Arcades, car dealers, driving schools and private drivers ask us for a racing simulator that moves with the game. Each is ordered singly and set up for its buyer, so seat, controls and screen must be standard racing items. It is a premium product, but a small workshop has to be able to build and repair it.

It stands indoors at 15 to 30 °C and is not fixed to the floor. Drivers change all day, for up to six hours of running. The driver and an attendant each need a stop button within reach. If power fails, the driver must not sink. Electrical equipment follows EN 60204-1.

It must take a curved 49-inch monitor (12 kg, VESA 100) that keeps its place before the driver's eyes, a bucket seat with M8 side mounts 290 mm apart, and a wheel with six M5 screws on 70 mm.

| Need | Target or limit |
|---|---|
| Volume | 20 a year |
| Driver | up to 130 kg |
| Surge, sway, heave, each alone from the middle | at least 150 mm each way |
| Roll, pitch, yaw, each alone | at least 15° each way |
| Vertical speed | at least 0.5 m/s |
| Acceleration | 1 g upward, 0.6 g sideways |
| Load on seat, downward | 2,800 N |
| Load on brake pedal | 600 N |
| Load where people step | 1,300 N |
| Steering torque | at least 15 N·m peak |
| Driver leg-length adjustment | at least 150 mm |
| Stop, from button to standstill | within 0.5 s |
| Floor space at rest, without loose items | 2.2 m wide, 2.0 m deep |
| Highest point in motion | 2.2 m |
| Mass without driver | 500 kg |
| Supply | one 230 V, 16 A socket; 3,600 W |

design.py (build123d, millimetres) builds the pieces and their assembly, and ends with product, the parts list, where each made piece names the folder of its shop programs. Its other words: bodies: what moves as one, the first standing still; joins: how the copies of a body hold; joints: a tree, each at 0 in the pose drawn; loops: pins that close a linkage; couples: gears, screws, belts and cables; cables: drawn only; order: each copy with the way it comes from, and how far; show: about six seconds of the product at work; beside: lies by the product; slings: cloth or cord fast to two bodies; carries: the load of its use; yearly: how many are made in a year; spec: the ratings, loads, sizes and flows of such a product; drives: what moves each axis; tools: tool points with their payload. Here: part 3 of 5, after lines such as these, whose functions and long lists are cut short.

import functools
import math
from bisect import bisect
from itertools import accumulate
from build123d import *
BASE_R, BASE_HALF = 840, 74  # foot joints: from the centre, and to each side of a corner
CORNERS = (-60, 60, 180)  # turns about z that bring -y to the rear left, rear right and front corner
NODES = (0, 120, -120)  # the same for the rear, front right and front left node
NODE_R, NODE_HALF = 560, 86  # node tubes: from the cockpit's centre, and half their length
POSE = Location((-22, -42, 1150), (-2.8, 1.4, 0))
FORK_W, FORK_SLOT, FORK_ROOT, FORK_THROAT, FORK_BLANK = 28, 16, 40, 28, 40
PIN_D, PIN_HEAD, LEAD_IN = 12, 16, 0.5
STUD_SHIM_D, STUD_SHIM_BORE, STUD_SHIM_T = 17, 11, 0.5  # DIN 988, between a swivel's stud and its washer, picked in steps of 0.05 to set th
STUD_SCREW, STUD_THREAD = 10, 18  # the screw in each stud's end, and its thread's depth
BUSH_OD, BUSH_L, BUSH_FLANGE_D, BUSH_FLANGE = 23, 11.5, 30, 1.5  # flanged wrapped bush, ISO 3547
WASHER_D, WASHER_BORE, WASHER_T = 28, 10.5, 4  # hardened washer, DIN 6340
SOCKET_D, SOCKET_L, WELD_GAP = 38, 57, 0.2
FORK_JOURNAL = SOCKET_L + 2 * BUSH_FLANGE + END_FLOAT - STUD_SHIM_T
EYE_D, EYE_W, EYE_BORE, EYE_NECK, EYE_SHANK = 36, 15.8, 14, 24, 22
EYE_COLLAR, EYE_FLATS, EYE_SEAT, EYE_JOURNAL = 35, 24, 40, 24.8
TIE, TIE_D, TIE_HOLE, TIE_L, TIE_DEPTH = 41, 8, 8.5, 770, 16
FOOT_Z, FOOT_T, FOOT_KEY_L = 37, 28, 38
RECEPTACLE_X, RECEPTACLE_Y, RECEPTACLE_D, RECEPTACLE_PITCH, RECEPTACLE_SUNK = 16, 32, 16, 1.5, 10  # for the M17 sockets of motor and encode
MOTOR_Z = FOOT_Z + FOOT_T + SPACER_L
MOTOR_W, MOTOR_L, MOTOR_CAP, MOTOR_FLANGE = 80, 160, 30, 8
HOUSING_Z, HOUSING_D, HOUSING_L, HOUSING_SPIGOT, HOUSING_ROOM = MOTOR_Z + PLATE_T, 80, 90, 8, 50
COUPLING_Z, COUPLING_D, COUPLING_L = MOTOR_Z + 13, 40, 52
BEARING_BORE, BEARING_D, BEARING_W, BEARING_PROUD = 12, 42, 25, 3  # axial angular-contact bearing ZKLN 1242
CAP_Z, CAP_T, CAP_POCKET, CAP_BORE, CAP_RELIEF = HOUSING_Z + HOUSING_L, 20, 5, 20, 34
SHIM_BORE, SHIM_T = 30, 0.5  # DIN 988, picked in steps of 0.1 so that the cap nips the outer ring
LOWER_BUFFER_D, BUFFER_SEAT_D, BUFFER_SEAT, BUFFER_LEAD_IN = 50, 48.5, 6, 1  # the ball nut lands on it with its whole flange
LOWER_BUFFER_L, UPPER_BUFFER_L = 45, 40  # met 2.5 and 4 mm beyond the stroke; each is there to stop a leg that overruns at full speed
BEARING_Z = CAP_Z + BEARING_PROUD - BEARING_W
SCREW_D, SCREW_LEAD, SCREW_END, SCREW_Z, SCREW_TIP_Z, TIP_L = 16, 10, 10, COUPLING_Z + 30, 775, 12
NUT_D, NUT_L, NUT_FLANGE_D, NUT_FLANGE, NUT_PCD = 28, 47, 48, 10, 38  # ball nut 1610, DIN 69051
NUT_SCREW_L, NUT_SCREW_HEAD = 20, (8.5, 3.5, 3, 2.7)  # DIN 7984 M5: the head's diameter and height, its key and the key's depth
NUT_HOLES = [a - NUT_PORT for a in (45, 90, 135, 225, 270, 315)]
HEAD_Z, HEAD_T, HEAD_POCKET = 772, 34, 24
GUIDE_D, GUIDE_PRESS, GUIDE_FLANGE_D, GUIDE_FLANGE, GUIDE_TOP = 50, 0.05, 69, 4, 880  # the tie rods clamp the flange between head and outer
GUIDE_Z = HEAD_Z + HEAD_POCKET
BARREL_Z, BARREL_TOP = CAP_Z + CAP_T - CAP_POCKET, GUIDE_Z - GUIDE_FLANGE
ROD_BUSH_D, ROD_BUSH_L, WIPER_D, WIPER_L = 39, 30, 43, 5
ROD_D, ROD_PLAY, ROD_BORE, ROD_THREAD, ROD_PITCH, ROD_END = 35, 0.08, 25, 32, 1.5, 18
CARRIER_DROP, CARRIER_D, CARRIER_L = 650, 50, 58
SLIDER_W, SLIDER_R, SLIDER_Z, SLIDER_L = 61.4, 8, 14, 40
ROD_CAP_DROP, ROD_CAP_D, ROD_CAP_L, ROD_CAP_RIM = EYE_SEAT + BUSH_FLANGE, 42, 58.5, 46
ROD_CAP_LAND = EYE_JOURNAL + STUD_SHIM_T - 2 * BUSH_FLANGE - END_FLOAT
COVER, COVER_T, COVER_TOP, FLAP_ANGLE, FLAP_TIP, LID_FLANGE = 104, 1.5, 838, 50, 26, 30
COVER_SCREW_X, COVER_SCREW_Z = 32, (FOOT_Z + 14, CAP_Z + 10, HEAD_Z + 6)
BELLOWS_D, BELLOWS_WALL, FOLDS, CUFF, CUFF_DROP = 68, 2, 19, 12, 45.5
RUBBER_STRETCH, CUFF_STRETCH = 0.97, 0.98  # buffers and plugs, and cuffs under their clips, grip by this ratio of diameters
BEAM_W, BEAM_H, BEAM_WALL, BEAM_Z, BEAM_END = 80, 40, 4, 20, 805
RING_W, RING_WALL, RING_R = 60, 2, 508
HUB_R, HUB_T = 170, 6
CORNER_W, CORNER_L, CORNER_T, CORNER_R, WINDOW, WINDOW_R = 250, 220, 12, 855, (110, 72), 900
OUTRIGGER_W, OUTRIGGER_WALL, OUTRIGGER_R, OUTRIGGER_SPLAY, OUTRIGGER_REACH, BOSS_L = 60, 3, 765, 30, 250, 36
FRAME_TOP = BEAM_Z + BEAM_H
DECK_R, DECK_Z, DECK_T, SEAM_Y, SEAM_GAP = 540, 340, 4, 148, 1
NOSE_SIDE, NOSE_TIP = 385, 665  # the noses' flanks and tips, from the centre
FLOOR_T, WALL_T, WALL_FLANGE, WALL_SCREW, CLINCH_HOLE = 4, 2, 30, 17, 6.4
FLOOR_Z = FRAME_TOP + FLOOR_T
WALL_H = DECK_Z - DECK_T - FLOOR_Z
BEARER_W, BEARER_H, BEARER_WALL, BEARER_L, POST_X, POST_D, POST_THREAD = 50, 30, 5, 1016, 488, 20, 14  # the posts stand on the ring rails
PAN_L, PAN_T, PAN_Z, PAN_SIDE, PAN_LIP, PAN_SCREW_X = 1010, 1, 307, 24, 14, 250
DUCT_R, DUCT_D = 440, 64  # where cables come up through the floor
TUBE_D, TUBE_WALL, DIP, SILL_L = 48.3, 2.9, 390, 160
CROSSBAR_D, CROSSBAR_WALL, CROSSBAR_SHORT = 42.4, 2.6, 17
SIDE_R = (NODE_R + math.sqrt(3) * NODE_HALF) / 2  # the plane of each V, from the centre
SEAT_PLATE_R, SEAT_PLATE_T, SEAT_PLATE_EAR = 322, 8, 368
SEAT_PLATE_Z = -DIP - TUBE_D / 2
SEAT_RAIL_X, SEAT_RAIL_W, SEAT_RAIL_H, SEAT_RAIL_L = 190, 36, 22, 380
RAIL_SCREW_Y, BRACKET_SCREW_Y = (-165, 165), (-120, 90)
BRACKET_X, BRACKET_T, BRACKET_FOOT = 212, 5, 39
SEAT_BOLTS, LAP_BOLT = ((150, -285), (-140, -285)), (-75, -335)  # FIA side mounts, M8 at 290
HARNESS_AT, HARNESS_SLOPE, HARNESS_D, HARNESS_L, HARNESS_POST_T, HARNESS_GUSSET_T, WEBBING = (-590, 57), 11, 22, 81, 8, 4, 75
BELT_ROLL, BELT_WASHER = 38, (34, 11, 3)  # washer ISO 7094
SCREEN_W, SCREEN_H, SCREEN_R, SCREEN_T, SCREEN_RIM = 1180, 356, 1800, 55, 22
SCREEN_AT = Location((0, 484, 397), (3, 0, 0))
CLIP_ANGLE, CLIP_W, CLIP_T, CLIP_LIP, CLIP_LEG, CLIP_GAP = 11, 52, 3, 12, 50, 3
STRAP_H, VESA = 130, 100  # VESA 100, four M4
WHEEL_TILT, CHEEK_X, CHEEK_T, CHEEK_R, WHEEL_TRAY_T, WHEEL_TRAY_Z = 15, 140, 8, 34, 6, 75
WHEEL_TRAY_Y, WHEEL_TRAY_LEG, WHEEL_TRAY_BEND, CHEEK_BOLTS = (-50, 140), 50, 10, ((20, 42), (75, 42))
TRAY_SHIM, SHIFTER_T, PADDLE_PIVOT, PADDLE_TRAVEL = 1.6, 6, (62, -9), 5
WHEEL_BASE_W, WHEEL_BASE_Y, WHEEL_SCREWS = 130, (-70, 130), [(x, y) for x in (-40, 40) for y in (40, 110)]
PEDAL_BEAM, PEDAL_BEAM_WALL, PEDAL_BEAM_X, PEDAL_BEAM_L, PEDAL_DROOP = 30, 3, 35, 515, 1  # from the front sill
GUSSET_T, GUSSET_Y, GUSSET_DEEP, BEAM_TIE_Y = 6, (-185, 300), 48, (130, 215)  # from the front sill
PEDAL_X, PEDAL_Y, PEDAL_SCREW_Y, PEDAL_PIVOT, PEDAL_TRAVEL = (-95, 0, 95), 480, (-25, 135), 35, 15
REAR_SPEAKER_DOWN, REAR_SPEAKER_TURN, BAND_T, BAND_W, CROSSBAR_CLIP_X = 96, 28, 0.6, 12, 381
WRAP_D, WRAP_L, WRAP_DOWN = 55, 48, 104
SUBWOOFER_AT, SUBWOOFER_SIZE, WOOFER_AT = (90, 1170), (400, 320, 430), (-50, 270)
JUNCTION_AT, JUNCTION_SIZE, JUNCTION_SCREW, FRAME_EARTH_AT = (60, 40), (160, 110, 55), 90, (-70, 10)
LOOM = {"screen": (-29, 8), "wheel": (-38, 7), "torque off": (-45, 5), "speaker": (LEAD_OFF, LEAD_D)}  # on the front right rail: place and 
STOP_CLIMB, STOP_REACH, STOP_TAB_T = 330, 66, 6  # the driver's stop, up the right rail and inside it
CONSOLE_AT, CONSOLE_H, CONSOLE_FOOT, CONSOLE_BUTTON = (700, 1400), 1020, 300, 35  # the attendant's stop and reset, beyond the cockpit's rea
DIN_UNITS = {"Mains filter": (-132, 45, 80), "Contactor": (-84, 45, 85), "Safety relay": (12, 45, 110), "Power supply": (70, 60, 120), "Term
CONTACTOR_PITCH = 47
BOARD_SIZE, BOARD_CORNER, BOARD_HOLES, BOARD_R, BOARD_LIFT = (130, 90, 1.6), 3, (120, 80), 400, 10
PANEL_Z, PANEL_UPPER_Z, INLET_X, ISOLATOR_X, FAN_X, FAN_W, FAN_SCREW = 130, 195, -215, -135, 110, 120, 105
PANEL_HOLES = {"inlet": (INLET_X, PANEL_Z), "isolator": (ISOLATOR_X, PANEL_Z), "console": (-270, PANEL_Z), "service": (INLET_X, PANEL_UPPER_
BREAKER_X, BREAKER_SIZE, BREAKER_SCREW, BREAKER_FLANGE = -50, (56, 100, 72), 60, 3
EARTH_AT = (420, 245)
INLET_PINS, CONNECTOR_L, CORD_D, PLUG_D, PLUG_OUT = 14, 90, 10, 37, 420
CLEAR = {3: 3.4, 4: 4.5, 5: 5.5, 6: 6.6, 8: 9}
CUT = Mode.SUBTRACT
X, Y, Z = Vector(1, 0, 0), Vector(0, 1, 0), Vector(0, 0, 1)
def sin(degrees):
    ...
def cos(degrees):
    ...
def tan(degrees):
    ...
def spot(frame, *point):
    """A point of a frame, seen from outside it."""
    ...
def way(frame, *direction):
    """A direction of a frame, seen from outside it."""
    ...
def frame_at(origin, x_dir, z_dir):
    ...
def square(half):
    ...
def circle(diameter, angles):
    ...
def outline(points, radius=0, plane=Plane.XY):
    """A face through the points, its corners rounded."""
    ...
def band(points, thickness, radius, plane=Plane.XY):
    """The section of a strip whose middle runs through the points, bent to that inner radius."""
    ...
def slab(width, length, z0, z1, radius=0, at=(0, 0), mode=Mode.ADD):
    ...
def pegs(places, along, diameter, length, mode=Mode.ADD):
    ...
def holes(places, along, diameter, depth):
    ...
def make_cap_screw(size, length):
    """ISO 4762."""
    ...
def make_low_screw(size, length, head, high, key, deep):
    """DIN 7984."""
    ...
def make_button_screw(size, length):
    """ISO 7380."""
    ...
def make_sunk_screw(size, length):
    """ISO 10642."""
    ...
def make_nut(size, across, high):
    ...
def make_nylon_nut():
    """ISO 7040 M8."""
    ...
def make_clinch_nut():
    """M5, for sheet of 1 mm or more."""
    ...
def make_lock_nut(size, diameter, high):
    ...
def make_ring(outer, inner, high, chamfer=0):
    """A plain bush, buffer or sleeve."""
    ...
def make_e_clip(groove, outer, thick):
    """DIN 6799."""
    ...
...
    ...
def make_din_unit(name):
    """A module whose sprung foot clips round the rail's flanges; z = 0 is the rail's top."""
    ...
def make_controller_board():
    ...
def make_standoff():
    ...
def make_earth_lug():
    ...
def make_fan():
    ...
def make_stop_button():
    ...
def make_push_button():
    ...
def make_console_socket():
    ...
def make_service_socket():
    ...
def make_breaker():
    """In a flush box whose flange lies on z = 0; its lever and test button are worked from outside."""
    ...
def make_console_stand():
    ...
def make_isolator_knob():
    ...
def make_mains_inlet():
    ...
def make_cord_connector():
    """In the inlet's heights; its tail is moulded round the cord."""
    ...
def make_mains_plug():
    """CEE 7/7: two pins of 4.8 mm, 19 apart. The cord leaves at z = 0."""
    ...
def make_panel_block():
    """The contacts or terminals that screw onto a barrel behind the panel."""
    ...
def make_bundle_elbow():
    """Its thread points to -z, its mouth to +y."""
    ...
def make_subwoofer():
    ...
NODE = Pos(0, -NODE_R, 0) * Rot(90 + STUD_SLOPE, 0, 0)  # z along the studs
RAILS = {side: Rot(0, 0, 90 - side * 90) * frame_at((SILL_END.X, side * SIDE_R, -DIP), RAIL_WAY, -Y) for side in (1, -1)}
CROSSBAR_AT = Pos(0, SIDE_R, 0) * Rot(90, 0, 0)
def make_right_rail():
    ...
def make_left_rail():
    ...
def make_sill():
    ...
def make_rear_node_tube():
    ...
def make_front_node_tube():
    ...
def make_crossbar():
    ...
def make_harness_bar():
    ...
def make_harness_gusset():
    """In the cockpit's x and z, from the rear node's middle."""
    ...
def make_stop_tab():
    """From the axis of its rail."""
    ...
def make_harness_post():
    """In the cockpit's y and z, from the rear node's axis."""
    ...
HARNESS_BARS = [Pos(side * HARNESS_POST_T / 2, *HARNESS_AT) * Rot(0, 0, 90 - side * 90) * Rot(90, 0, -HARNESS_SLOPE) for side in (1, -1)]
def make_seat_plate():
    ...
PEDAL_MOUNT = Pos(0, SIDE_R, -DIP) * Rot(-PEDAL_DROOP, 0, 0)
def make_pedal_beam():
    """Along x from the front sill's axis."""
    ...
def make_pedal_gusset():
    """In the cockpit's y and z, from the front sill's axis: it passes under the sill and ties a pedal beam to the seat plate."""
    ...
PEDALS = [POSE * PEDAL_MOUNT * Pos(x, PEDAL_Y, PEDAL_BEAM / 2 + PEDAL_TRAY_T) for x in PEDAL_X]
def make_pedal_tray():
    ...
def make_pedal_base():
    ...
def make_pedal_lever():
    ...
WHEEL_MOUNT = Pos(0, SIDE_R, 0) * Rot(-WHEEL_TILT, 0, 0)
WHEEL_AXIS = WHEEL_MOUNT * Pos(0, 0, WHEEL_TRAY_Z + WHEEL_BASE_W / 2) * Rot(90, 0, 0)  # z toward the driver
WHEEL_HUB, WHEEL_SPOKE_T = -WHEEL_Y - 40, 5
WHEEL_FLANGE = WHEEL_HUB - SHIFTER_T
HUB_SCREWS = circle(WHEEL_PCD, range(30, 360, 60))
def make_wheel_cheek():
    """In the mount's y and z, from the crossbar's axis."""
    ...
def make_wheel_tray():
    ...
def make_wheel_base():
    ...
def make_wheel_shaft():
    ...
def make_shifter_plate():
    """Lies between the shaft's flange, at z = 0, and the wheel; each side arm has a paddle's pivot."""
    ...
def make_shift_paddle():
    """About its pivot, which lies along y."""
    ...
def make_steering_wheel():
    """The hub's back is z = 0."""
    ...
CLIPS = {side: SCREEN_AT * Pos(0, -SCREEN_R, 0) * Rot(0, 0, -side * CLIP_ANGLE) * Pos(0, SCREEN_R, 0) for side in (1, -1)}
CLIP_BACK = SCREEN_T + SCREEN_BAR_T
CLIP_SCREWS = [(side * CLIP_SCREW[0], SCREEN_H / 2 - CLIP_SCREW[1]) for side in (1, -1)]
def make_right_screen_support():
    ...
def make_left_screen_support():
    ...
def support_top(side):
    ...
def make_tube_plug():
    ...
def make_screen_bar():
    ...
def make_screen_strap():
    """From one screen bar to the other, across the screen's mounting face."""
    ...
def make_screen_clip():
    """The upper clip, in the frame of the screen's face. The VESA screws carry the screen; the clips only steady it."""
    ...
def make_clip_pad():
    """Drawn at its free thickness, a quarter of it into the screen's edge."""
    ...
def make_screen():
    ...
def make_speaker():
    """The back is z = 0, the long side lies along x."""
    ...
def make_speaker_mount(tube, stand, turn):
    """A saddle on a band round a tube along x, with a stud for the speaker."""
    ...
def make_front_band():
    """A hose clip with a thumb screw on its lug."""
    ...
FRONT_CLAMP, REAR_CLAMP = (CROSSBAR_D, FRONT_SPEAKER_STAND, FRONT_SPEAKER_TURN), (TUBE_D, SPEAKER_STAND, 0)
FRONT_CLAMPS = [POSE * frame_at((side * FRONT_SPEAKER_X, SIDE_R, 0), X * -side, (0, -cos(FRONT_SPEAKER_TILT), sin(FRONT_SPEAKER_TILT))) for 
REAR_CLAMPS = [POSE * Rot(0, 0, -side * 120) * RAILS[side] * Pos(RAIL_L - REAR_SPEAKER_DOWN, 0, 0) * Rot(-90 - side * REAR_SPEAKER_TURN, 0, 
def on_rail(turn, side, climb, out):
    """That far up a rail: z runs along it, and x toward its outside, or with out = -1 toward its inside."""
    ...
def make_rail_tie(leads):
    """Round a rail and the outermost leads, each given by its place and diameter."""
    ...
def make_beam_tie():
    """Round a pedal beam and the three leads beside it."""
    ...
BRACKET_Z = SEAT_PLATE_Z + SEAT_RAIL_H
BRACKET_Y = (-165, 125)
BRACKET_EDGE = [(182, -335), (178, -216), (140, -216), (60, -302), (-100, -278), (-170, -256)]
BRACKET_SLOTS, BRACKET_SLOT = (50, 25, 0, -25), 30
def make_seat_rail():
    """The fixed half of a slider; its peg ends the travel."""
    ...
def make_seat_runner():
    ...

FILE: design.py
def seat_bracket():
    """The right bracket, about the seat's middle."""
    t, (y0, y1) = BRACKET_T, BRACKET_Y
    mid, root = BRACKET_X + t / 2, BRACKET_Z + 3 * t
    extrude(band([(BRACKET_X + t - BRACKET_FOOT, BRACKET_Z + t / 2), (mid, BRACKET_Z + t / 2), (mid, 0)], t, t, Plane.XZ), SEAT_PLATE_R, both=True)
    with BuildSketch(Plane.YZ) as upright:
        add(outline([(y0, root), (y0, BRACKET_Z - 1), (y1, BRACKET_Z - 1), (y1, root), *BRACKET_EDGE]))
        fillet(upright.vertices().filter_by(lambda v: v.Y > root + 1), 10)
        with Locations(*[(SEAT_BOLTS[0][0] + 2, SEAT_BOLTS[0][1] + z) for z in BRACKET_SLOTS]):
            SlotOverall(BRACKET_SLOT, CLEAR[8], mode=CUT)
        with Locations(SEAT_BOLTS[1], LAP_BOLT):
            Circle(CLEAR[8] / 2, mode=CUT)
    extrude(upright.sketch, SEAT_PLATE_R, dir=X, mode=Mode.INTERSECT)
    holes([(SEAT_RAIL_X, y, BRACKET_Z) for y in BRACKET_SCREW_Y], Z, CLEAR[8], t)


def make_right_seat_bracket():
    with BuildPart() as bracket:
        seat_bracket()
    return bracket.part


def make_left_seat_bracket():
    with BuildPart() as bracket:
        seat_bracket()
        mirror(about=Plane.YZ, mode=Mode.REPLACE)
    return bracket.part


# ---- Bucket seat: U-shaped sections from the front lip to the top of the head
SEAT_ROWS = [  # spine y, z; rim y, z; half width; fullness; flare; padding
    (262, -290, 258, -240, 200, 3.5, 0.12, 0.4),
    (245, -302, 236, -200, 216, 4, 0.12, 0.9),
    (205, -320, 195, -160, 226, 4.2, 0.14, 1),
    (140, -342, 130, -142, 232, 4.4, 0.15, 1),
    (30, -370, 25, -130, 236, 4.5, 0.15, 1),
    (-80, -384, -65, -126, 236, 4.5, 0.15, 1),
    (-170, -372, -122, -122, 236, 4.2, 0.15, 1),
    (-232, -322, -158, -104, 234, 3.8, 0.15, 1),
    (-272, -228, -188, -70, 232, 3.4, 0.15, 1),
    (-304, -115, -215, -20, 231, 3, 0.15, 1),
    (-340, 0, -238, 48, 234, 2.7, 0.18, 1),
    (-372, 100, -262, 118, 262, 2.5, 0.22, 1),
    (-398, 190, -280, 192, 296, 2.3, 0.25, 1),
    (-411, 245, -305, 245, 285, 2.2, 0.25, 1),
    (-419, 300, -346, 300, 221, 2.2, 0.22, 1),
    (-425, 355, -375, 355, 170, 2.2, 0.2, 1),
    (-432, 425, -390, 425, 141, 2.2, 0.2, 1),
    (-434, 480, -398, 480, 108, 2.2, 0.2, 0.9),
    (-430, 514, -406, 514, 66, 2.2, 0.2, 0.65),
    (-423, 529, -415, 529, 24, 2.2, 0.2, 0.25),
]
SHELL_T, SEAT_WRAP, SEAT_PAD = 4, 5, 27
SHELL_EDGE = [(215, -420), (205, -215), (140, -185), (0, -170), (-130, -162), (-215, -115), (-268, -10), (-302, 100), (-325, 190), (-353, 265), (-380, 320), (-408, 378), (-444, 410)]  # where the cloth ends, from the side
SHOULDER_SLOT = [(-43, 274), (-43, 358), (-72, 355), (-125, 296), (-125, 258)]
LAP_SLOT = [(-108, -246), (-42, -246), (-42, -222), (-95, -205), (-108, -212)]
BEZEL_W = 13


def even(rows, count):
    """Rows at even steps, on curves that pass through the given ones and never overshoot them."""
    steps = [math.dist(a[:5], b[:5]) for a, b in zip(rows, rows[1:])]
    rates = [[(v - u) / h for u, v in zip(a, b)] for a, b, h in zip(rows, rows[1:], steps)]
    slopes = [rates[0], *([2 * p * q / (p + q) if p * q > 0 else 0 for p, q in zip(a, b)] for a, b in zip(rates, rates[1:])), rates[-1]]
    run, out = [0, *accumulate(steps)], []
    for s in (run[-1] * i / (count - 1) for i in range(count)):
        k = min(bisect(run, s), len(steps)) - 1
        t, h = (s - run[k]) / steps[k], steps[k]
        out.append([(1 + 2 * t) * (1 - t) ** 2 * a + t * (1 - t) ** 2 * h * p + t * t * (3 - 2 * t) * b + t * t * (t - 1) * h * q for a, b, p, q in zip(rows[k], rows[k + 1], slopes[k], slopes[k + 1])])
    return out


def seat_section(row, outer, inner, rolled):
    """A band between two depths under the shell's outside; rolled gives it round rims."""
    sy, sz, ry, rz, half, fullness, flare, padding = row
    spine, depth = Vector(0, sy, sz), Vector(0, ry - sy, rz - sz)
    rise = [1 - cos(a / 2) ** (2 / fullness) if a < 180 else 1 for a in range(181)]
    fine = [spine + depth * h + X * half * ((1 - flare) * sin(a / 2) ** (2 / fullness) + flare * h * h) for a, h in enumerate(rise)]
    run = [0, *accumulate((b - a).length for a, b in zip(fine, fine[1:]))]
    spots = [(bisect(run, s := run[-1] * k / 8) - 1, s) for k in range(1, 8)]
    right = [*(fine[i] + (fine[i + 1] - fine[i]) * ((s - run[i]) / (run[i + 1] - run[i])) for i, s in spots), fine[-1]]
    points = [Vector(-p.X, p.Y, p.Z) for p in reversed(right)] + [spine] + right
    ways = [(points[min(k + 1, 16)] - points[max(k - 1, 0)]).normalized() for k in range(17)]
    normal = X.cross(depth).normalized()
    a, b = ([p + normal.cross(w) * under * padding for p, w in zip(points, ways)] for under in (outer, inner))
    rims = [Edge.make_three_point_arc(a[k], (a[k] + b[k]) / 2 + ways[k] * sense * (inner - outer) * padding / 2, b[k]) if rolled else Edge.make_line(a[k], b[k]) for k, sense in ((0, -1), (16, 1))]
    return Wire([Edge.make_spline(a, parameters=list(range(17))), rims[1], Edge.make_spline(b, parameters=list(range(17))), rims[0]])


@functools.cache
def seat_layer(outer, inner, rolled=False):
    return Solid.make_loft([seat_section(row, outer, inner, rolled) for row in even(SEAT_ROWS, 36)])


def bare_side(margin):
    """All that lies behind the cloth's edge."""
    with BuildSketch(Plane.YZ) as side:
        with BuildLine():
            edge = Spline(*[(y - margin * (z > -160), z - margin * (z < -100 or z > 300)) for y, z in SHELL_EDGE])
            Polyline(edge @ 1, (-500, 400), (-500, -450), edge @ 0)
        make_face()
    return extrude(side.sketch, 400, both=True, mode=Mode.PRIVATE)


def slot_prism(points, grow, shoulder, side):
    """A belt slot, widened by grow, as a bar through the seat's back or side."""
    plane = Plane.XZ.offset(330) if shoulder else Plane.YZ.offset(side * 170)
    with BuildSketch(plane) as slot:
        add(outline([(-side * u if shoulder else u, v) for u, v in points], 5))
        if grow:
            offset(amount=grow)
    return extrude(slot.sketch, 120, dir=-Y if shoulder else X * side, mode=Mode.PRIVATE)


def belt_slots():
    return [slot_prism(points, BEZEL_W + 0.1, points is SHOULDER_SLOT, side) for points in (SHOULDER_SLOT, LAP_SLOT) for side in (1, -1)]


def make_seat_shell():
    with BuildPart() as shell:
        add((seat_layer(0, SHELL_T) & bare_side(0.3)) - belt_slots())
        for side in (1, -1):
            bosses = [(side * BRACKET_X, y, z) for y, z in SEAT_BOLTS]
            for boss, length in zip(bosses, SEAT_BOSSES):
                pegs([boss], X * -side, 28, length)
            holes(bosses, X * -side, 8, 11)
    return shell.part


SEAT_BOSSES = (24, 16)


def make_seat_cover():
    with BuildPart() as cover:
        add(seat_layer(-SEAT_WRAP, SEAT_PAD, True) - (seat_layer(-12, SHELL_T + 0.3) & bare_side(0)) - belt_slots())
        for side in (1, -1):
            for (y, z), length in zip(SEAT_BOLTS, SEAT_BOSSES):
                holes([(side * BRACKET_X, y, z)], X * -side, 29, length + 0.3)
    return cover.part


PIPING_D = 8


def make_seat_piping():
    """The corded hem of the cloth, which lies on the shell."""
    r, edge = PIPING_D / 2, Edge.make_spline([(0, y, z) for y, z in SHELL_EDGE])
    rays = [Axis(edge @ (k / 60) + X.cross(edge % (k / 60)) * r / 2 + X * 400, -X) for k in (*range(12, 28, 4), *range(28, 57, 2), 57, 58, 58.5, 59)]
    right = [point + normal * (r + 1.2) for ray in rays for point, normal in seat_layer(0, SHELL_T).find_intersection_points(ray)[:1]]
    with BuildPart() as piping:
        with BuildLine() as path:
            FilletPolyline(*right, *[(-p.X, p.Y, p.Z) for p in reversed(right)], radius=60)
        with BuildSketch(Plane(origin=right[0], z_dir=right[1] - right[0])):
            Circle(r)
        sweep(path=path.line)
    return piping.part


def make_bezel(shoulder, side):
    points = SHOULDER_SLOT if shoulder else LAP_SLOT
    with BuildPart() as bezel:
        add((slot_prism(points, BEZEL_W, shoulder, side) - slot_prism(points, 0, shoulder, side)) & seat_layer(-3, SEAT_PAD + 2))
    return bezel.part


# ---- Harness, buckled and lying slack in the seat: beyond the seat's slots a shoulder belt has 850 mm, and a lap belt lets out from 330 to 750
WEBBING_T, ADJUSTER_AT, ANCHOR_T = 2, 43, 3
LOOP_D, LOOP_BAR, LOOP_SLOT = 13, 6, 5  # a belt's loop, and the bar and slot of the fitting in it
BUCKLE_AT, BUCKLE_D, TONGUE_L, TONGUE_W, TONGUE_R = (0, 60, -312), 64, 80, 20, 99
TONGUES = [Pos(*BUCKLE_AT) * Rot(0, 0, turn) * Pos(0, -TONGUE_R, 0) for turn in (90, -90, 30, -30)]  # lap and shoulder, right and left; x along the bar, y toward the buckle
SHOULDER_BELTS = [bar * Pos(WEBBING / 2 + 4.5, 0, 0) * Rot(-90, 0, side * 90 - 90) for bar, side in zip(HARNESS_BARS, (1, -1))]  # x along the bar, y forward
BELT_PATH = [(-8, 16), (138, 214), (160, 232), (222, 230), (238, 160)]
BELT_X, BELT_FALL = 60, [(-262, -100), (-232, -230), (-200, -305), (-160, -332), (-125, -330)]  # down the backrest and onto the cushion
BELT_SLOPE = math.degrees(math.atan2(BELT_PATH[1][1] - BELT_PATH[0][1], BELT_PATH[1][0] - BELT_PATH[0][0]))
ADJUSTER = Pos(0, *BELT_PATH[0]) * Rot(BELT_SLOPE, 0, 0) * Pos(0, ADJUSTER_AT - 18, WEBBING_T / 2)


def belt_twist(*ends):
    """Webbing between two frames whose x lies across it, and whose y along it."""
    with BuildSketch(*[Plane(end * Rot(90, 0, 0)) for end in ends]) as sections:
        Rectangle(WEBBING, WEBBING_T)
    loft(sections.sketch.faces(), ruled=True)


def belt_frame(point, heading, across=X):
    return frame_at(point, across, across.cross(heading))


def belt_loop(fitting, width):
    """Round the bar of a tongue or anchor."""
    pegs([spot(fitting, -width / 2, 0, 0)], way(fitting, 1, 0, 0), LOOP_D, width)
    with Locations(fitting):
        Box(width, LOOP_BAR, ANCHOR_T, mode=CUT)


def make_shoulder_belt(side):
    """Wound round the harness bar, looped through its adjuster, and led through the seat's back to its tongue."""
    bar, across = SHOULDER_BELTS[0], way(SHOULDER_BELTS[0], 1, 0, 0)
    upper, fall = [spot(bar, 0, *p) for p in BELT_PATH], [Vector(BELT_X, *p) for p in BELT_FALL]
    with BuildPart() as belt:
        extrude(band(BELT_PATH, WEBBING_T, 8, Plane(bar * Plane.YZ.location)), WEBBING / 2, both=True)
        extrude(band(BELT_FALL, WEBBING_T, 30, Plane.YZ.offset(BELT_X)), WEBBING / 2, both=True)
        belt_twist(belt_frame(upper[-1], upper[-1] - upper[-2], across), belt_frame(fall[0], fall[1] - fall[0]))
        belt_twist(belt_frame(fall[-1], fall[-1] - fall[-2]), TONGUES[2] * Pos(0, -4.5, 0))
        pegs([spot(bar, -WEBBING / 2, 0, 0)], across, BELT_ROLL, WEBBING)
        holes([spot(bar, -WEBBING / 2, 0, 0)], across, HARNESS_D, WEBBING)
        pegs([spot(bar * ADJUSTER, -WEBBING / 2, 0, 5)], across, 20, WEBBING)
        belt_loop(TONGUES[2], WEBBING)
        if side < 0:
            mirror(about=Plane.YZ, mode=Mode.REPLACE)
    return belt.part


def make_adjuster(width):
    with BuildPart() as adjuster:
        slab(width + 14, 36, 0, 3, 6)
        slab(width, 20, 0, 3, mode=CUT)
    return adjuster.part


LAP_W, LAP_Y, TAIL_Y, ANCHOR_BAR, LAP_FOLD_Z = 50, -75, BUCKLE_AT[1], 29, -215
LAP_X, LAP_INSIDE = BRACKET_X + BRACKET_T + (ANCHOR_T + LOOP_D) / 2, 172
LAP_PATH = [(LAP_X, LAP_BOLT[1] + ANCHOR_BAR), (232, -236), (LAP_INSIDE, -236), (LAP_INSIDE, LAP_FOLD_Z)]
LAP_FALL = [(LAP_INSIDE, LAP_FOLD_Z), (LAP_INSIDE, -235), (150, -280), (120, BUCKLE_AT[2] + 2), (TONGUE_R + 3, BUCKLE_AT[2] - 3)]
TAIL_PATH = [(TONGUE_R, BUCKLE_AT[2] + 4), (140, -270), (165, -160), (200, -104), (252, -104), (254, -200), (244, -335)]
LAP_SLOPE = math.degrees(math.atan2(LAP_PATH[1][0] - LAP_X, LAP_PATH[1][1] - LAP_PATH[0][1]))
LAP_ADJUSTER = Pos(LAP_X, LAP_Y, LAP_PATH[0][1]) * Rot(0, LAP_SLOPE, 0) * Pos(WEBBING_T / 2, 0, 36) * Plane.YZ.location


def make_lap_belt(side):
    """From its anchor in through the seat's side and round its tongue; the free end, which tightens it, hangs over the rim."""
    rear, front = LAP_Y - LAP_W / 2, TAIL_Y + WEBBING / 2
    with BuildPart() as belt:
        extrude(band(LAP_PATH, WEBBING_T, 3, Plane.XZ.offset(-LAP_Y)), LAP_W / 2, both=True)
        slab(WEBBING_T, front - rear, LAP_FOLD_Z, LAP_FOLD_Z + LAP_W, at=(LAP_INSIDE, (front + rear) / 2))
        for path in (LAP_FALL, TAIL_PATH):
            extrude(band(path, WEBBING_T, 16, Plane.XZ.offset(-TAIL_Y)), WEBBING / 2, both=True)
        pegs([spot(LAP_ADJUSTER, -LAP_W / 2, 0, 5)], Y, 14, LAP_W)
        belt_loop(frame_at((LAP_X, LAP_Y, LAP_PATH[0][1]), Y, X), LAP_W)
        belt_loop(TONGUES[0], WEBBING)
        if side < 0:
            mirror(about=Plane.YZ, mode=Mode.REPLACE)
    return belt.part


def make_tongue():
    """Its bar lies on the x axis."""
    half = [(WEBBING / 2 + 7, -LOOP_BAR / 2), (WEBBING / 2 + 7, 15), (TONGUE_W / 2, 40), (TONGUE_W / 2, TONGUE_L)]
    with BuildPart() as tongue:
        extrude(outline(half + [(-x, y) for x, y in reversed(half)], 4), ANCHOR_T / 2, both=True)
        slab(WEBBING + 1, LOOP_SLOT, -ANCHOR_T, ANCHOR_T, at=(0, (LOOP_BAR + LOOP_SLOT) / 2), mode=CUT)
        holes([(0, TONGUE_L - 8, -ANCHOR_T / 2)], Z, 8, ANCHOR_T)
    return tongue.part


def make_buckle():
    """A cam lock with a slot for each tongue, and a lever that frees all four."""
    with BuildPart() as buckle:
        Cylinder(BUCKLE_D / 2, 20)
        with Locations(*[Pos(*BUCKLE_AT).inverse() * tongue * Pos(0, TONGUE_L / 2, 0) for tongue in TONGUES]):
            Box(TONGUE_W + 0.4, TONGUE_L, ANCHOR_T, mode=CUT)
        slab(14, 70, 10, 18, 6)
    return buckle.part


def make_lap_anchor():
    """Cranked, so that the belt's loop clears the bracket; symmetric about its bolt."""
    out, top = (ANCHOR_T + LOOP_D) / 2, ANCHOR_BAR + LOOP_BAR / 2
    with BuildPart() as anchor:
        extrude(band([(-16, ANCHOR_T / 2), (10, ANCHOR_T / 2), (18, out), (top, out)], ANCHOR_T, 1, Plane.YZ), LAP_W, both=True)
        extrude(outline([(-13, -16), (13, -16), (LAP_W / 2 + 6, 16), (LAP_W / 2 + 6, top), (-LAP_W / 2 - 6, top), (-LAP_W / 2 - 6, 16)], 4), LOOP_D, dir=Z, mode=Mode.INTERSECT)
        slab(LAP_W + 1, LOOP_SLOT, 0, LOOP_D, at=(0, ANCHOR_BAR - (LOOP_BAR + LOOP_SLOT) / 2), mode=CUT)
        holes([(0, 0, 0)], Z, CLEAR[8], ANCHOR_T)
    return anchor.part


# ---- Places that several pieces share
def facing(frame, point, direction):
    """A place in a frame whose z points that way."""
    return frame * Plane(origin=point, z_dir=direction).location


SOCKET_MOUTH = -FORK_ROOT - BUSH_FLANGE
PINS = [fork * Rot(0, 90, 0) for fork in FORKS]

PANEL = {name: facing(PANEL_WALL, (x, 0, z), -Y) for name, (x, z) in PANEL_HOLES.items()}
BREAKER = PANEL_WALL * frame_at((BREAKER_X, 0, PANEL_Z), X, -Y)
CONSOLE = Pos(*CONSOLE_AT, 0)
LEG_SOCKETS = {name: [leg.cylinder * Pos(sense * leg.side * RECEPTACLE_X, RECEPTACLE_Y, FOOT_Z) * FLIP for leg in LEGS] for name, sense in (("motor", 1), ("encoder", -1))}
STUD_ENDS = [place * Pos(0, 0, -FORK_ROOT - FORK_JOURNAL - STUD_SHIM_T) * FLIP for place in FORKS]
STUD_ENDS += [leg.cylinder * Pos(0, 0, FOOT_Z + FOOT_T) for leg in LEGS] + [leg.eye * Pos(0, 0, EYE_SEAT + EYE_JOURNAL + STUD_SHIM_T) for leg in LEGS]
SWIVEL_ENDS = STUD_ENDS[:len(FORKS)] + STUD_ENDS[-len(LEGS):]  # all but the foot eyes, which are clamped
EARTHS = [Pos(*EARTH_AT, FLOOR_Z), POSE * Pos(*FRAME_EARTH_AT, SEAT_PLATE_Z - SEAT_PLATE_T) * FLIP]
STOP_TAB = on_rail(-120, -1, STOP_CLIMB, -1) * frame_at((0, -STOP_TAB_T / 2, 0), X, Y)
DRIVER_STOP = STOP_TAB * Pos(STOP_REACH, 0, STOP_TAB_T)
SHIFTER = POSE * WHEEL_AXIS * Pos(0, 0, WHEEL_FLANGE)
PADDLES = [SHIFTER * Rot(0, 0, turn) * Pos(PADDLE_PIVOT[0], 0, PADDLE_PIVOT[1]) for turn in (0, 180)]
BAR_ENDS = [facing(POSE * bar, (HARNESS_L, 0, 0), X) for bar in HARNESS_BARS]
ELBOW = BUNDLE_WALL * frame_at(BUNDLE_HOLE, X, -Y)
MAINS_PLUG = PANEL_WALL * frame_at((INLET_X, -PLUG_OUT, PLUG_D / 2 - FLOOR_Z), X, -Y)
FAN_WALLS = [PANEL_WALL, FRONT_WALL]
FANS = [wall * frame_at((FAN_X, WALL_T, PANEL_Z), X, Y) for wall in FAN_WALLS]
DIN = {name: DIN_RAIL * Pos(unit[0], 0, DIN_H) for name, unit in DIN_UNITS.items()}
CONTACTORS = [DIN["Contactor"] * Pos(k * CONTACTOR_PITCH, 0, 0) for k in range(2)]
JUNCTION = POSE * Pos(*JUNCTION_AT, SEAT_PLATE_Z - SEAT_PLATE_T)
SCREEN_CLIPS = [POSE * CLIPS[side] * Rot(0, turn, 0) for side in (1, -1) for turn in (0, 180)]
CHEEK_PLACES = [(side, y, z) for side in (1, -1) for y, z in CHEEK_BOLTS]
LAP_ADJUSTERS = [POSE * turn * LAP_ADJUSTER for turn in (Pos(), Pos(0, 2 * LAP_Y, 0) * Rot(0, 0, 180))]
SHOULDER_ADJUSTERS = [POSE * place * ADJUSTER for place in SHOULDER_BELTS]
SIDES = (1, -1)

if __name__ == "__main__":
    beam, ring_rail, corner_plate, leveller, grommet = make_base_beam(), make_ring_rail(), make_corner_plate(), make_leveller(), make_grommet()
    side_wall, nose_wall, bearer, post = make_side_wall(), make_nose_wall(), make_deck_bearer(), make_deck_post()
    socket, stud_bush, fork, eye, pin = make_socket(), make_stud_bush(), make_fork(), make_eye(), make_pin()
    stud_washer, eye_bush, pin_clip = make_ring(WASHER_D, WASHER_BORE, WASHER_T, 0.5), make_ring(EYE_BORE, PIN_D, 15, 0.4), make_e_clip(9, 18.5, 1.1)
    stud_shim, fan = make_ring(STUD_SHIM_D, STUD_SHIM_BORE, STUD_SHIM_T), make_fan()
    foot_block, leg_socket, leg_plug, tie_rod, spacer = make_foot_block(), make_leg_socket(), make_leg_plug(), make_threaded_rod(TIE_D, TIE_L), make_spacer()
    motor, rotor, motor_plate, coupling, housing = make_motor(), make_motor_rotor(), make_motor_plate(), make_coupling(), make_bearing_housing()
    inner, outer, screw_nut, cap = make_bearing_inner(), make_bearing_outer(), make_lock_nut(BEARING_BORE, 22, 8), make_bearing_cap()
    ball_screw, ball_nut, carrier, guide_block = make_ball_screw(), make_ball_nut(), make_nut_carrier(), make_guide_block()
    tip, tip_clip, push_tube, rod_cap = make_tip_support(), make_e_clip(7, 14, 0.9), make_push_tube(), make_rod_cap()
    lower_buffer, upper_buffer = make_ring(LOWER_BUFFER_D, CAP_BORE, LOWER_BUFFER_L), make_ring(CARRIER_D - 2, ROD_D * RUBBER_STRETCH, UPPER_BUFFER_L)
    outer_tube, head, rod_guide, rod_bush, wiper = make_outer_tube(), make_head(), make_rod_guide(), make_ring(ROD_BUSH_D, ROD_D, ROD_BUSH_L, 0.6), make_wiper()
    channel, lid, bellows_clip = make_cover_channel(), make_cover_lid(), make_hose_clip(GUIDE_D - 0.6 + 2 * BELLOWS_WALL, CUFF - 4)
    drive, contactor, standoff, panel_block, stop_button = make_servo_drive(), make_din_unit("Contactor"), make_standoff(), make_panel_block(), make_stop_button()
    right_rail, left_rail, sill, front_node, harness_bar = make_right_rail(), make_left_rail(), make_sill(), make_front_node_tube(), make_harness_bar()
    pedal_beam, pedal_base, pedal_lever, cheek = make_pedal_beam(), make_pedal_base(), make_pedal_lever(), make_wheel_cheek()
    screen_bar, screen_clip, clip_pad, seat_rail, seat_runner = make_screen_bar(), make_screen_clip(), make_clip_pad(), make_seat_rail(), make_seat_runner()
    speaker, front_mount, rear_mount = make_speaker(), make_speaker_mount(*FRONT_CLAMP), make_speaker_mount(*REAR_CLAMP)
    front_band, rear_band, wrap = make_front_band(), make_hose_clip(TUBE_D, BAND_W), make_ring(WRAP_D, TUBE_D, WRAP_L)
    shoulder_adjuster, lap_adjuster, lap_anchor = make_adjuster(WEBBING), make_adjuster(LAP_W), make_lap_anchor()
    m3x6, m4x8, m4x10, m4x12 = make_cap_screw(3, 6), make_cap_screw(4, 8), make_button_screw(4, 10), make_sunk_screw(4, 12)
    m5x10, m5x20, hub_screw, nut_screw = make_button_screw(5, 10), make_cap_screw(5, 20), make_button_screw(5, 20), make_low_screw(5, NUT_SCREW_L, *NUT_SCREW_HEAD)
    m8x20, m8x14, m8_nut, m16_nut = make_button_screw(8, 20), make_button_screw(8, 14), make_nylon_nut(), make_nut(16, 24, 8)
    vesa_screw, m6x12, m6x16, m8x30, m10x20 = make_cap_screw(4, 12), make_cap_screw(6, 12), make_cap_screw(6, 16), make_button_screw(8, 30), make_button_screw(STUD_SCREW, 20)
    clinch_nut, tube_plug, earth_lug, screw_key, shim = make_clinch_nut(), make_tube_plug(), make_earth_lug(), make_screw_key(), make_ring(BEARING_D, SHIM_BORE, SHIM_T)
    lead_tie, loom_tie, beam_tie, tongue = make_rail_tie([LOOM["speaker"]]), make_rail_tie([LOOM["speaker"], LOOM["torque off"]]), make_beam_tie(), make_tongue()
    vesa_washer, tray_shim, belt_washer, m8x16 = make_ring(9, 4.3, 0.8), make_ring(16, 8.4, TRAY_SHIM), make_ring(*BELT_WASHER), make_button_screw(8, 16)
    outrigger, foot_boss, harness_gusset, pedal_gusset = make_outrigger(), make_foot_boss(), make_harness_gusset(), make_pedal_gusset()
    cuff_clip, push_button, paddle, crossbar_clip = make_hose_clip(ROD_CAP_D + 2 * BELLOWS_WALL, CUFF - 4), make_push_button(), make_shift_paddle(), make_hose_clip(CROSSBAR_D, BAND_W)

    assembly = Compound(children=[
        *[leg.corner * frame_at((leg.side * BASE_HALF, -BEAM_START, BEAM_Z + BEAM_H / 2), -Y, Z * leg.side) * beam for leg in LEGS],  # Base beam
        *[leg.corner * Rot(0, 0, leg.side * 30) * Pos(leg.side * (RING_START + RING_L / 2 - RING_R * tan(30)), -RING_R, BEAM_Z + BEAM_H / 2) * ring_rail for leg in LEGS],  # Ring rail
        Pos(0, 0, BEAM_Z - HUB_T) * make_hub_plate(),  # Hub plate-1
        *[Rot(0, 0, a) * Pos(0, -CORNER_R, FRAME_TOP) * corner_plate for a in CORNERS],  # Corner plate
        *[place * outrigger for place in OUTRIGGERS],  # Outrigger
        *[place * Pos(OUTRIGGER_REACH, 0, 0) * foot_boss for place in OUTRIGGERS],  # Foot boss
        *[place * leveller for place in FEET],  # Levelling foot
        *[place * Pos(0, 0, FRAME_TOP) * m16_nut for place in FEET],  # Foot nut
        Pos(0, 0, FRAME_TOP) * make_cabinet_floor(),  # Cabinet floor-1
        *[Rot(0, 0, a) * Pos(0, -DUCT_R, FRAME_TOP) * grommet for a in CORNERS],  # Grommet
        FRONT_WALL * make_front_wall(),  # Front wall-1
        PANEL_WALL * make_panel_wall(),  # Panel wall-1
        BUNDLE_WALL * make_bundle_wall(),  # Bundle wall-1
        *[place * side_wall for place in SIDE_WALLS],  # Side wall
        *[Rot(0, 0, a) * Pos(0, -NOSE_TIP, FLOOR_Z) * nose_wall for a in CORNERS[:2]],  # Nose wall
        *[Pos(x, y, FLOOR_Z + WALL_H - WALL_T) * FLIP * clinch_nut for x, y in FLANGE_SCREWS],  # Flange nut
        *[Pos(i * POST_X, j * SEAM_Y, FLOOR_Z) * post for i, j in square(1)],  # Deck post
        *[place * bearer for place in BEARERS],  # Deck bearer
        Pos(0, 0, PAN_Z) * make_drip_pan(),  # Drip pan-1
        *[facing(place, Vector(p) - Y * PAN_T, -Y) * m5x10 for place in BEARERS for p in PAN_SCREWS],  # Pan screw
        *[Pos(i * POST_X, j * SEAM_Y, FLOOR_Z + POST_L + BEARER_WALL) * m6x16 for i, j in square(1)],  # Bearer screw
        Pos(0, 0, DECK_Z - DECK_T) * make_front_deck(),  # Front deck-1
        Pos(0, 0, DECK_Z - DECK_T) * make_middle_deck(),  # Middle deck-1
        Pos(0, 0, DECK_Z - DECK_T) * make_rear_deck(),  # Rear deck-1
        *[Pos(x, y, DECK_Z) * m5x10 for x, y in DECK_SCREWS],  # Deck screw
        *[place * drive for place in DRIVES],  # Servo drive
        COMPUTER * make_computer(),  # Computer-1
        DIN_RAIL * make_din_rail(),  # DIN rail-1
        *[Pos(x, y, FLOOR_Z + grip) * m4x8 for places, grip in ((FLOOR_SCREWS, 2), (DIN_SCREWS, 1)) for x, y in places],  # Tray screw
        *[place * earth_lug for place in EARTHS],  # Earth lug
        *[place * Pos(0, 0, 1) * m4x8 for place in EARTHS],  # Earth screw
        BREAKER * make_breaker(),  # Breaker-1
        *[facing(PANEL_WALL, Vector(p) + Y * WALL_T, Y) * clinch_nut for p in BREAKER_SCREWS],  # Breaker nut
        *[facing(PANEL_WALL, Vector(p) - Y * BREAKER_FLANGE, -Y) * m5x10 for p in BREAKER_SCREWS],  # Breaker screw
        DIN["Mains filter"] * make_din_unit("Mains filter"),  # Mains filter-1
        *[place * contactor for place in CONTACTORS],  # Contactor
        DIN["Safety relay"] * make_din_unit("Safety relay"),  # Safety relay-1
        DIN["Power supply"] * make_din_unit("Power supply"),  # Power supply-1
        DIN["Terminal block"] * make_din_unit("Terminal block"),  # Terminal block-1
        *[BOARD * Pos(x, y, -BOARD_LIFT) * standoff for x, y in BOARD_SCREWS],  # Standoff
        BOARD * make_controller_board(),  # Controller board-1
        *[BOARD * Pos(x, y, BOARD_SIZE[2]) * m3x6 for x, y in BOARD_SCREWS],  # Board screw
        *[place * fan for place in FANS],  # Fan
        *[facing(wall, p, -Y) * m4x10 for wall in FAN_WALLS for p in FAN_SCREWS],  # Fan screw
        PANEL["inlet"] * make_mains_inlet(),  # Mains inlet-1
        PANEL["inlet"] * Pos(0, 0, -WALL_T) * panel_block,  # Inlet terminals-1
        PANEL["inlet"] * make_cord_connector(),  # Cord connector-1
        MAINS_PLUG * make_mains_plug(),  # Mains plug-1
        PANEL["isolator"] * make_isolator_knob(),  # Isolator knob-1
        PANEL["isolator"] * Pos(0, 0, -WALL_T) * panel_block,  # Isolator switch-1
        PANEL["service"] * make_service_socket(),  # Service socket-1
        PANEL["service"] * Pos(0, 0, -WALL_T) * panel_block,  # Service terminals-1
        PANEL["computer"] * push_button,  # Computer button-1
        PANEL["computer"] * Pos(0, 0, -WALL_T) * panel_block,  # Computer contacts-1
        PANEL["console"] * make_console_socket(),  # Console socket-1
        PANEL["console"] * Pos(0, 0, -WALL_T) * panel_block,  # Console terminals-1
        PANEL["console"] * leg_plug,  # Console plug-1
        CONSOLE * make_console_stand(),  # Console stand-1
        CONSOLE * Pos(-CONSOLE_BUTTON, 0, CONSOLE_H) * stop_button,  # Console stop-1
        CONSOLE * Pos(CONSOLE_BUTTON, 0, CONSOLE_H) * push_button,  # Console reset-1
        DRIVER_STOP * stop_button,  # Stop button-1
        DRIVER_STOP * Pos(0, 0, -STOP_TAB_T) * panel_block,  # Stop contacts-1
        ELBOW * make_bundle_elbow(),  # Bundle elbow-1
        ELBOW * Pos(0, 0, -WALL_T - 7) * make_nut(40, 46, 7),  # Elbow nut-1
        Pos(*SUBWOOFER_AT, 0) * make_subwoofer(),  # Subwoofer-1

        LEGS[0].cylinder * Pos(0, 0, GUIDE_TOP - CUFF) * make_bellows(LEGS[0].bellows),  # Bellows rear left-1
        LEGS[1].cylinder * Pos(0, 0, GUIDE_TOP - CUFF) * make_bellows(LEGS[1].bellows),  # Bellows rear right-1
        LEGS[2].cylinder * Pos(0, 0, GUIDE_TOP - CUFF) * make_bellows(LEGS[2].bellows),  # Bellows side right-1
        LEGS[3].cylinder * Pos(0, 0, GUIDE_TOP - CUFF) * make_bellows(LEGS[3].bellows),  # Bellows front right-1
        LEGS[4].cylinder * Pos(0, 0, GUIDE_TOP - CUFF) * make_bellows(LEGS[4].bellows),  # Bellows front left-1
        LEGS[5].cylinder * Pos(0, 0, GUIDE_TOP - CUFF) * make_bellows(LEGS[5].bellows),  # Bellows side left-1
        *[place * Pos(0, 0, SOCKET_MOUTH - SOCKET_L) * socket for place in FORKS],  # Socket
        *[place * end * stud_bush for place in FORKS for end in (Pos(0, 0, SOCKET_MOUTH), Pos(0, 0, SOCKET_MOUTH - SOCKET_L) * FLIP)],  # Socket bush
        *[place * fork for place in FORKS],  # Fork
        *[place * pin for place in PINS],  # Pin
        *[place * Pos(0, 0, -FORK_W / 2 - 1.2) * pin_clip for place in PINS],  # Pin clip
        *[place * eye for place in EYES],  # Eye
        *[place * Rot(0, 90, 0) * Pos(0, 0, -7.5) * eye_bush for place in EYES],  # Eye bush
        *[place * Pos(0, 0, -STUD_SHIM_T) * stud_shim for place in SWIVEL_ENDS],  # Stud shim
        *[place * stud_washer for place in STUD_ENDS],  # Stud washer
        *[place * Pos(0, 0, WASHER_T) * m10x20 for place in STUD_ENDS],  # Stud screw
        *[leg.cylinder * Pos(0, 0, FOOT_Z) * foot_block for leg in LEGS],  # Foot block
        *[place * leg_socket for place in LEG_SOCKETS["motor"]],  # Motor socket
        *[place * leg_plug for place in LEG_SOCKETS["motor"]],  # Motor plug
        *[place * leg_socket for place in LEG_SOCKETS["encoder"]],  # Encoder socket
        *[place * leg_plug for place in LEG_SOCKETS["encoder"]],  # Encoder plug
        *[leg.cylinder * Pos(x, y, FOOT_Z + FOOT_T - TIE_DEPTH + TIE_L) * tie_rod for leg in LEGS for x, y in square(TIE)],  # Tie rod
        *[leg.cylinder * Pos(x, y, FOOT_Z + FOOT_T) * spacer for leg in LEGS for x, y in square(TIE)],  # Spacer
        *[leg.cylinder * Pos(x, y, HEAD_Z + HEAD_T) * m8_nut for leg in LEGS for x, y in square(TIE)],  # Tie nut
        *[leg.cylinder * Pos(0, 0, MOTOR_Z) * motor for leg in LEGS],  # Motor stator
        *[leg.cylinder * Pos(0, 0, MOTOR_Z) * rotor for leg in LEGS],  # Motor rotor
        *[leg.cylinder * Pos(0, 0, MOTOR_Z) * motor_plate for leg in LEGS],  # Motor plate
        *[leg.cylinder * Pos(x, y, MOTOR_Z - MOTOR_FLANGE) * FLIP * m5x20 for leg in LEGS for x, y in MOTOR_SCREWS],  # Motor screw
        *[leg.cylinder * Pos(0, 0, COUPLING_Z) * coupling for leg in LEGS],  # Coupling
        *[leg.cylinder * Pos(0, 0, HOUSING_Z) * housing for leg in LEGS],  # Bearing housing
        *[leg.cylinder * Pos(0, 0, BEARING_Z) * inner for leg in LEGS],  # Bearing inner ring
        *[leg.cylinder * Pos(0, 0, BEARING_Z) * outer for leg in LEGS],  # Bearing outer ring
        *[leg.cylinder * Pos(0, 0, BEARING_Z) * FLIP * screw_nut for leg in LEGS],  # Bearing nut
        *[leg.cylinder * Pos(0, 0, BEARING_Z + BEARING_W) * shim for leg in LEGS],  # Bearing shim
        *[leg.cover * Pos(0, 0, CAP_Z) * cap for leg in LEGS],  # Bearing cap
        *[leg.cylinder * Pos(0, 0, BARREL_Z - BUFFER_SEAT) * lower_buffer for leg in LEGS],  # Lower buffer
        *[leg.cylinder * ball_screw for leg in LEGS],  # Ball screw
        *[leg.cylinder * screw_key for leg in LEGS],  # Screw key
        *[leg.cylinder * Pos(0, 0, SCREW_TIP_Z) * tip for leg in LEGS],  # Tip support
        *[leg.cylinder * Pos(0, 0, SCREW_TIP_Z + TIP_L + 0.1) * tip_clip for leg in LEGS],  # Tip clip
        *[leg.carrier * ball_nut for leg in LEGS],  # Ball nut
        *[leg.carrier * carrier for leg in LEGS],  # Nut carrier
        *[leg.carrier * Pos(x, y, -NUT_FLANGE) * FLIP * nut_screw for leg in LEGS for x, y in circle(NUT_PCD, NUT_HOLES)],  # Nut screw
        *[leg.carrier * Pos(0, 0, SLIDER_Z) * guide_block for leg in LEGS],  # Guide block
        *[facing(leg.carrier, (side * (SLIDER_W / 2 - SLIDER_SINK), 0, SLIDER_SCREW_Z), X * side) * m4x12 for leg in LEGS for side in SIDES],  # Guide screw
        *[leg.carrier * Pos(0, 0, CARRIER_L - ROD_END) * push_tube for leg in LEGS],  # Push tube
        *[leg.carrier * Pos(0, 0, CARRIER_L) * upper_buffer for leg in LEGS],  # Upper buffer
        *[leg.cover * Pos(0, 0, BARREL_Z) * outer_tube for leg in LEGS],  # Outer tube
        *[leg.cover * Pos(0, 0, HEAD_Z) * head for leg in LEGS],  # Head
        *[leg.cylinder * Pos(0, 0, GUIDE_Z) * rod_guide for leg in LEGS],  # Rod guide
        *[leg.cylinder * Pos(0, 0, GUIDE_TOP - WIPER_L - ROD_BUSH_L) * rod_bush for leg in LEGS],  # Rod bush
        *[leg.cylinder * Pos(0, 0, GUIDE_TOP - WIPER_L) * wiper for leg in LEGS],  # Wiper
        *[leg.rod * Pos(0, 0, -ROD_CAP_DROP) * rod_cap for leg in LEGS],  # Rod cap
        *[leg.rod * Pos(0, 0, -ROD_CAP_DROP) * end * stud_bush for leg in LEGS for end in (Pos(), Pos(0, 0, -ROD_CAP_LAND) * FLIP)],  # Cap bush
        *[leg.cover * lid for leg in LEGS],  # Cover lid
        *[leg.cover * channel for leg in LEGS],  # Cover channel
        *[facing(leg.cover, (COVER_SCREW_X, side * COVER / 2, z), Y * side) * m4x10 for leg in LEGS for z in COVER_SCREW_Z for side in SIDES],  # Cover screw
        *[leg.cover * Pos(0, 0, GUIDE_TOP - CUFF / 2) * Rot(0, 0, 180) * bellows_clip for leg in LEGS],  # Bellows clip
        *[leg.cover * Pos(0, 0, leg.length - CUFF_DROP - CUFF / 2) * Rot(0, 0, 180) * cuff_clip for leg in LEGS],  # Cuff clip

        POSE * NODE * make_rear_node_tube(),  # Rear node tube-1
        *[POSE * Rot(0, 0, a) * NODE * front_node for a in NODES[1:]],  # Front node tube
        *[POSE * Rot(0, 0, a) * RAILS[1] * right_rail for a in NODES],  # Right rail
        *[POSE * Rot(0, 0, a) * RAILS[-1] * left_rail for a in NODES],  # Left rail
        *[POSE * Rot(0, 0, a) * Pos(0, SIDE_R, -DIP) * Rot(90, 0, 0) * sill for a in NODES],  # Sill
        POSE * CROSSBAR_AT * make_crossbar(),  # Crossbar-1
        *[POSE * WHEEL_MOUNT * frame_at((x, 0, 0), Y, X) * cheek for x in (CHEEK_X, -CHEEK_X - CHEEK_T)],  # Wheel cheek
        POSE * frame_at((-HARNESS_POST_T / 2, -NODE_R, 0), Y, X) * make_harness_post(),  # Harness post-1
        *[POSE * place * harness_bar for place in HARNESS_BARS],  # Harness bar
        *[POSE * frame_at((0, -NODE_R - TUBE_D / 2 - (1 - side) * HARNESS_GUSSET_T / 2, 0), X * side, Y * -side) * harness_gusset for side in SIDES],  # Harness gusset
        *[place * belt_washer for place in BAR_ENDS],  # Belt washer
        *[place * Pos(0, 0, BELT_WASHER[2]) * m10x20 for place in BAR_ENDS],  # Belt screw
        STOP_TAB * make_stop_tab(),  # Stop tab-1
        POSE * Pos(0, 0, SEAT_PLATE_Z - SEAT_PLATE_T) * make_seat_plate(),  # Seat plate-1
        *[POSE * PEDAL_MOUNT * frame_at((side * PEDAL_BEAM_X, 0, 0), Y, X) * pedal_beam for side in SIDES],  # Pedal beam

        *[POSE * frame_at((side * PEDAL_BEAM_X - GUSSET_T / 2, SIDE_R, -DIP), Y, X) * pedal_gusset for side in SIDES],  # Pedal gusset
        POSE * PEDAL_MOUNT * Pos(0, 0, PEDAL_BEAM / 2) * make_pedal_tray(),  # Pedal tray-1
        POSE * Pos(spot(Rot(0, 0, 120), 0, -NODE_R)) * make_right_screen_support(),  # Right screen support-1
        POSE * Pos(spot(Rot(0, 0, -120), 0, -NODE_R)) * make_left_screen_support(),  # Left screen support-1
        *[POSE * CLIPS[side] * frame_at((0, SCREEN_T, 0), X * -side, Y) * screen_bar for side in SIDES],  # Screen bar
        *[support_top(side) * tube_plug for side in SIDES],  # Tube plug
        POSE * SCREEN_AT * make_screen(),  # Screen-1
        POSE * SCREEN_AT * make_screen_strap(),  # Screen strap-1
        *[facing(POSE * SCREEN_AT, (x, CLIP_BACK, z), Y) * vesa_washer for x, z in square(VESA / 2)],  # Screen washer
        *[facing(POSE * SCREEN_AT, (x, CLIP_BACK + 0.8, z), Y) * vesa_screw for x, z in square(VESA / 2)],  # Screen screw
        *[place * screen_clip for place in SCREEN_CLIPS],  # Screen clip
        *[place * clip_pad for place in SCREEN_CLIPS],  # Clip pad
        *[facing(place, (x, CLIP_BACK + CLIP_T, z), Y) * m5x10 for place in SCREEN_CLIPS for x, z in CLIP_SCREWS],  # Clip screw
        POSE * WHEEL_MOUNT * make_wheel_tray(),  # Wheel tray-1
        *[facing(POSE * WHEEL_MOUNT, (side * (CHEEK_X + CHEEK_T), y, z), X * side) * m8x30 for side, y, z in CHEEK_PLACES],  # Cheek screw
        *[facing(POSE * WHEEL_MOUNT, (side * CHEEK_X, y, z), X * -side) * tray_shim for side, y, z in CHEEK_PLACES],  # Cheek washer
        *[facing(POSE * WHEEL_MOUNT, (side * (CHEEK_X - TRAY_SHIM - WHEEL_TRAY_T), y, z), X * -side) * m8_nut for side, y, z in CHEEK_PLACES],  # Cheek nut
        POSE * WHEEL_AXIS * make_wheel_base(),  # Wheel base-1
        POSE * WHEEL_AXIS * make_wheel_shaft(),  # Wheel shaft-1
        *[POSE * WHEEL_MOUNT * Pos(x, y, WHEEL_TRAY_Z - WHEEL_TRAY_T) * FLIP * m6x16 for x, y in WHEEL_SCREWS],  # Wheel base screw
        POSE * WHEEL_AXIS * Pos(0, 0, WHEEL_HUB) * make_steering_wheel(),  # Steering wheel-1
        *[POSE * WHEEL_AXIS * Pos(x, y, WHEEL_HUB + WHEEL_SPOKE_T) * hub_screw for x, y in HUB_SCREWS],  # Hub screw
        SHIFTER * make_shifter_plate(),  # Shifter plate-1
        *[place * paddle for place in PADDLES],  # Shift paddle
        *[place * pedal_base for place in PEDALS],  # Pedal base
        *[place * pedal_lever for place in PEDALS],  # Pedal lever
        *[place * Pos(0, y, 5) * m6x12 for place in PEDALS for y in PEDAL_SCREW_Y],  # Pedal screw
        *[place * Rot(0, 90, 0) * front_band for place in FRONT_CLAMPS],  # Front speaker band
        *[POSE * frame_at((side * CROSSBAR_CLIP_X, SIDE_R, 0), Z, X) * crossbar_clip for side in SIDES],  # Crossbar clip
        *[place * Rot(0, 90, 0) * rear_band for place in REAR_CLAMPS],  # Rear speaker band
        *[place * front_mount for place in FRONT_CLAMPS],  # Front speaker mount
        *[place * rear_mount for place in REAR_CLAMPS],  # Rear speaker mount
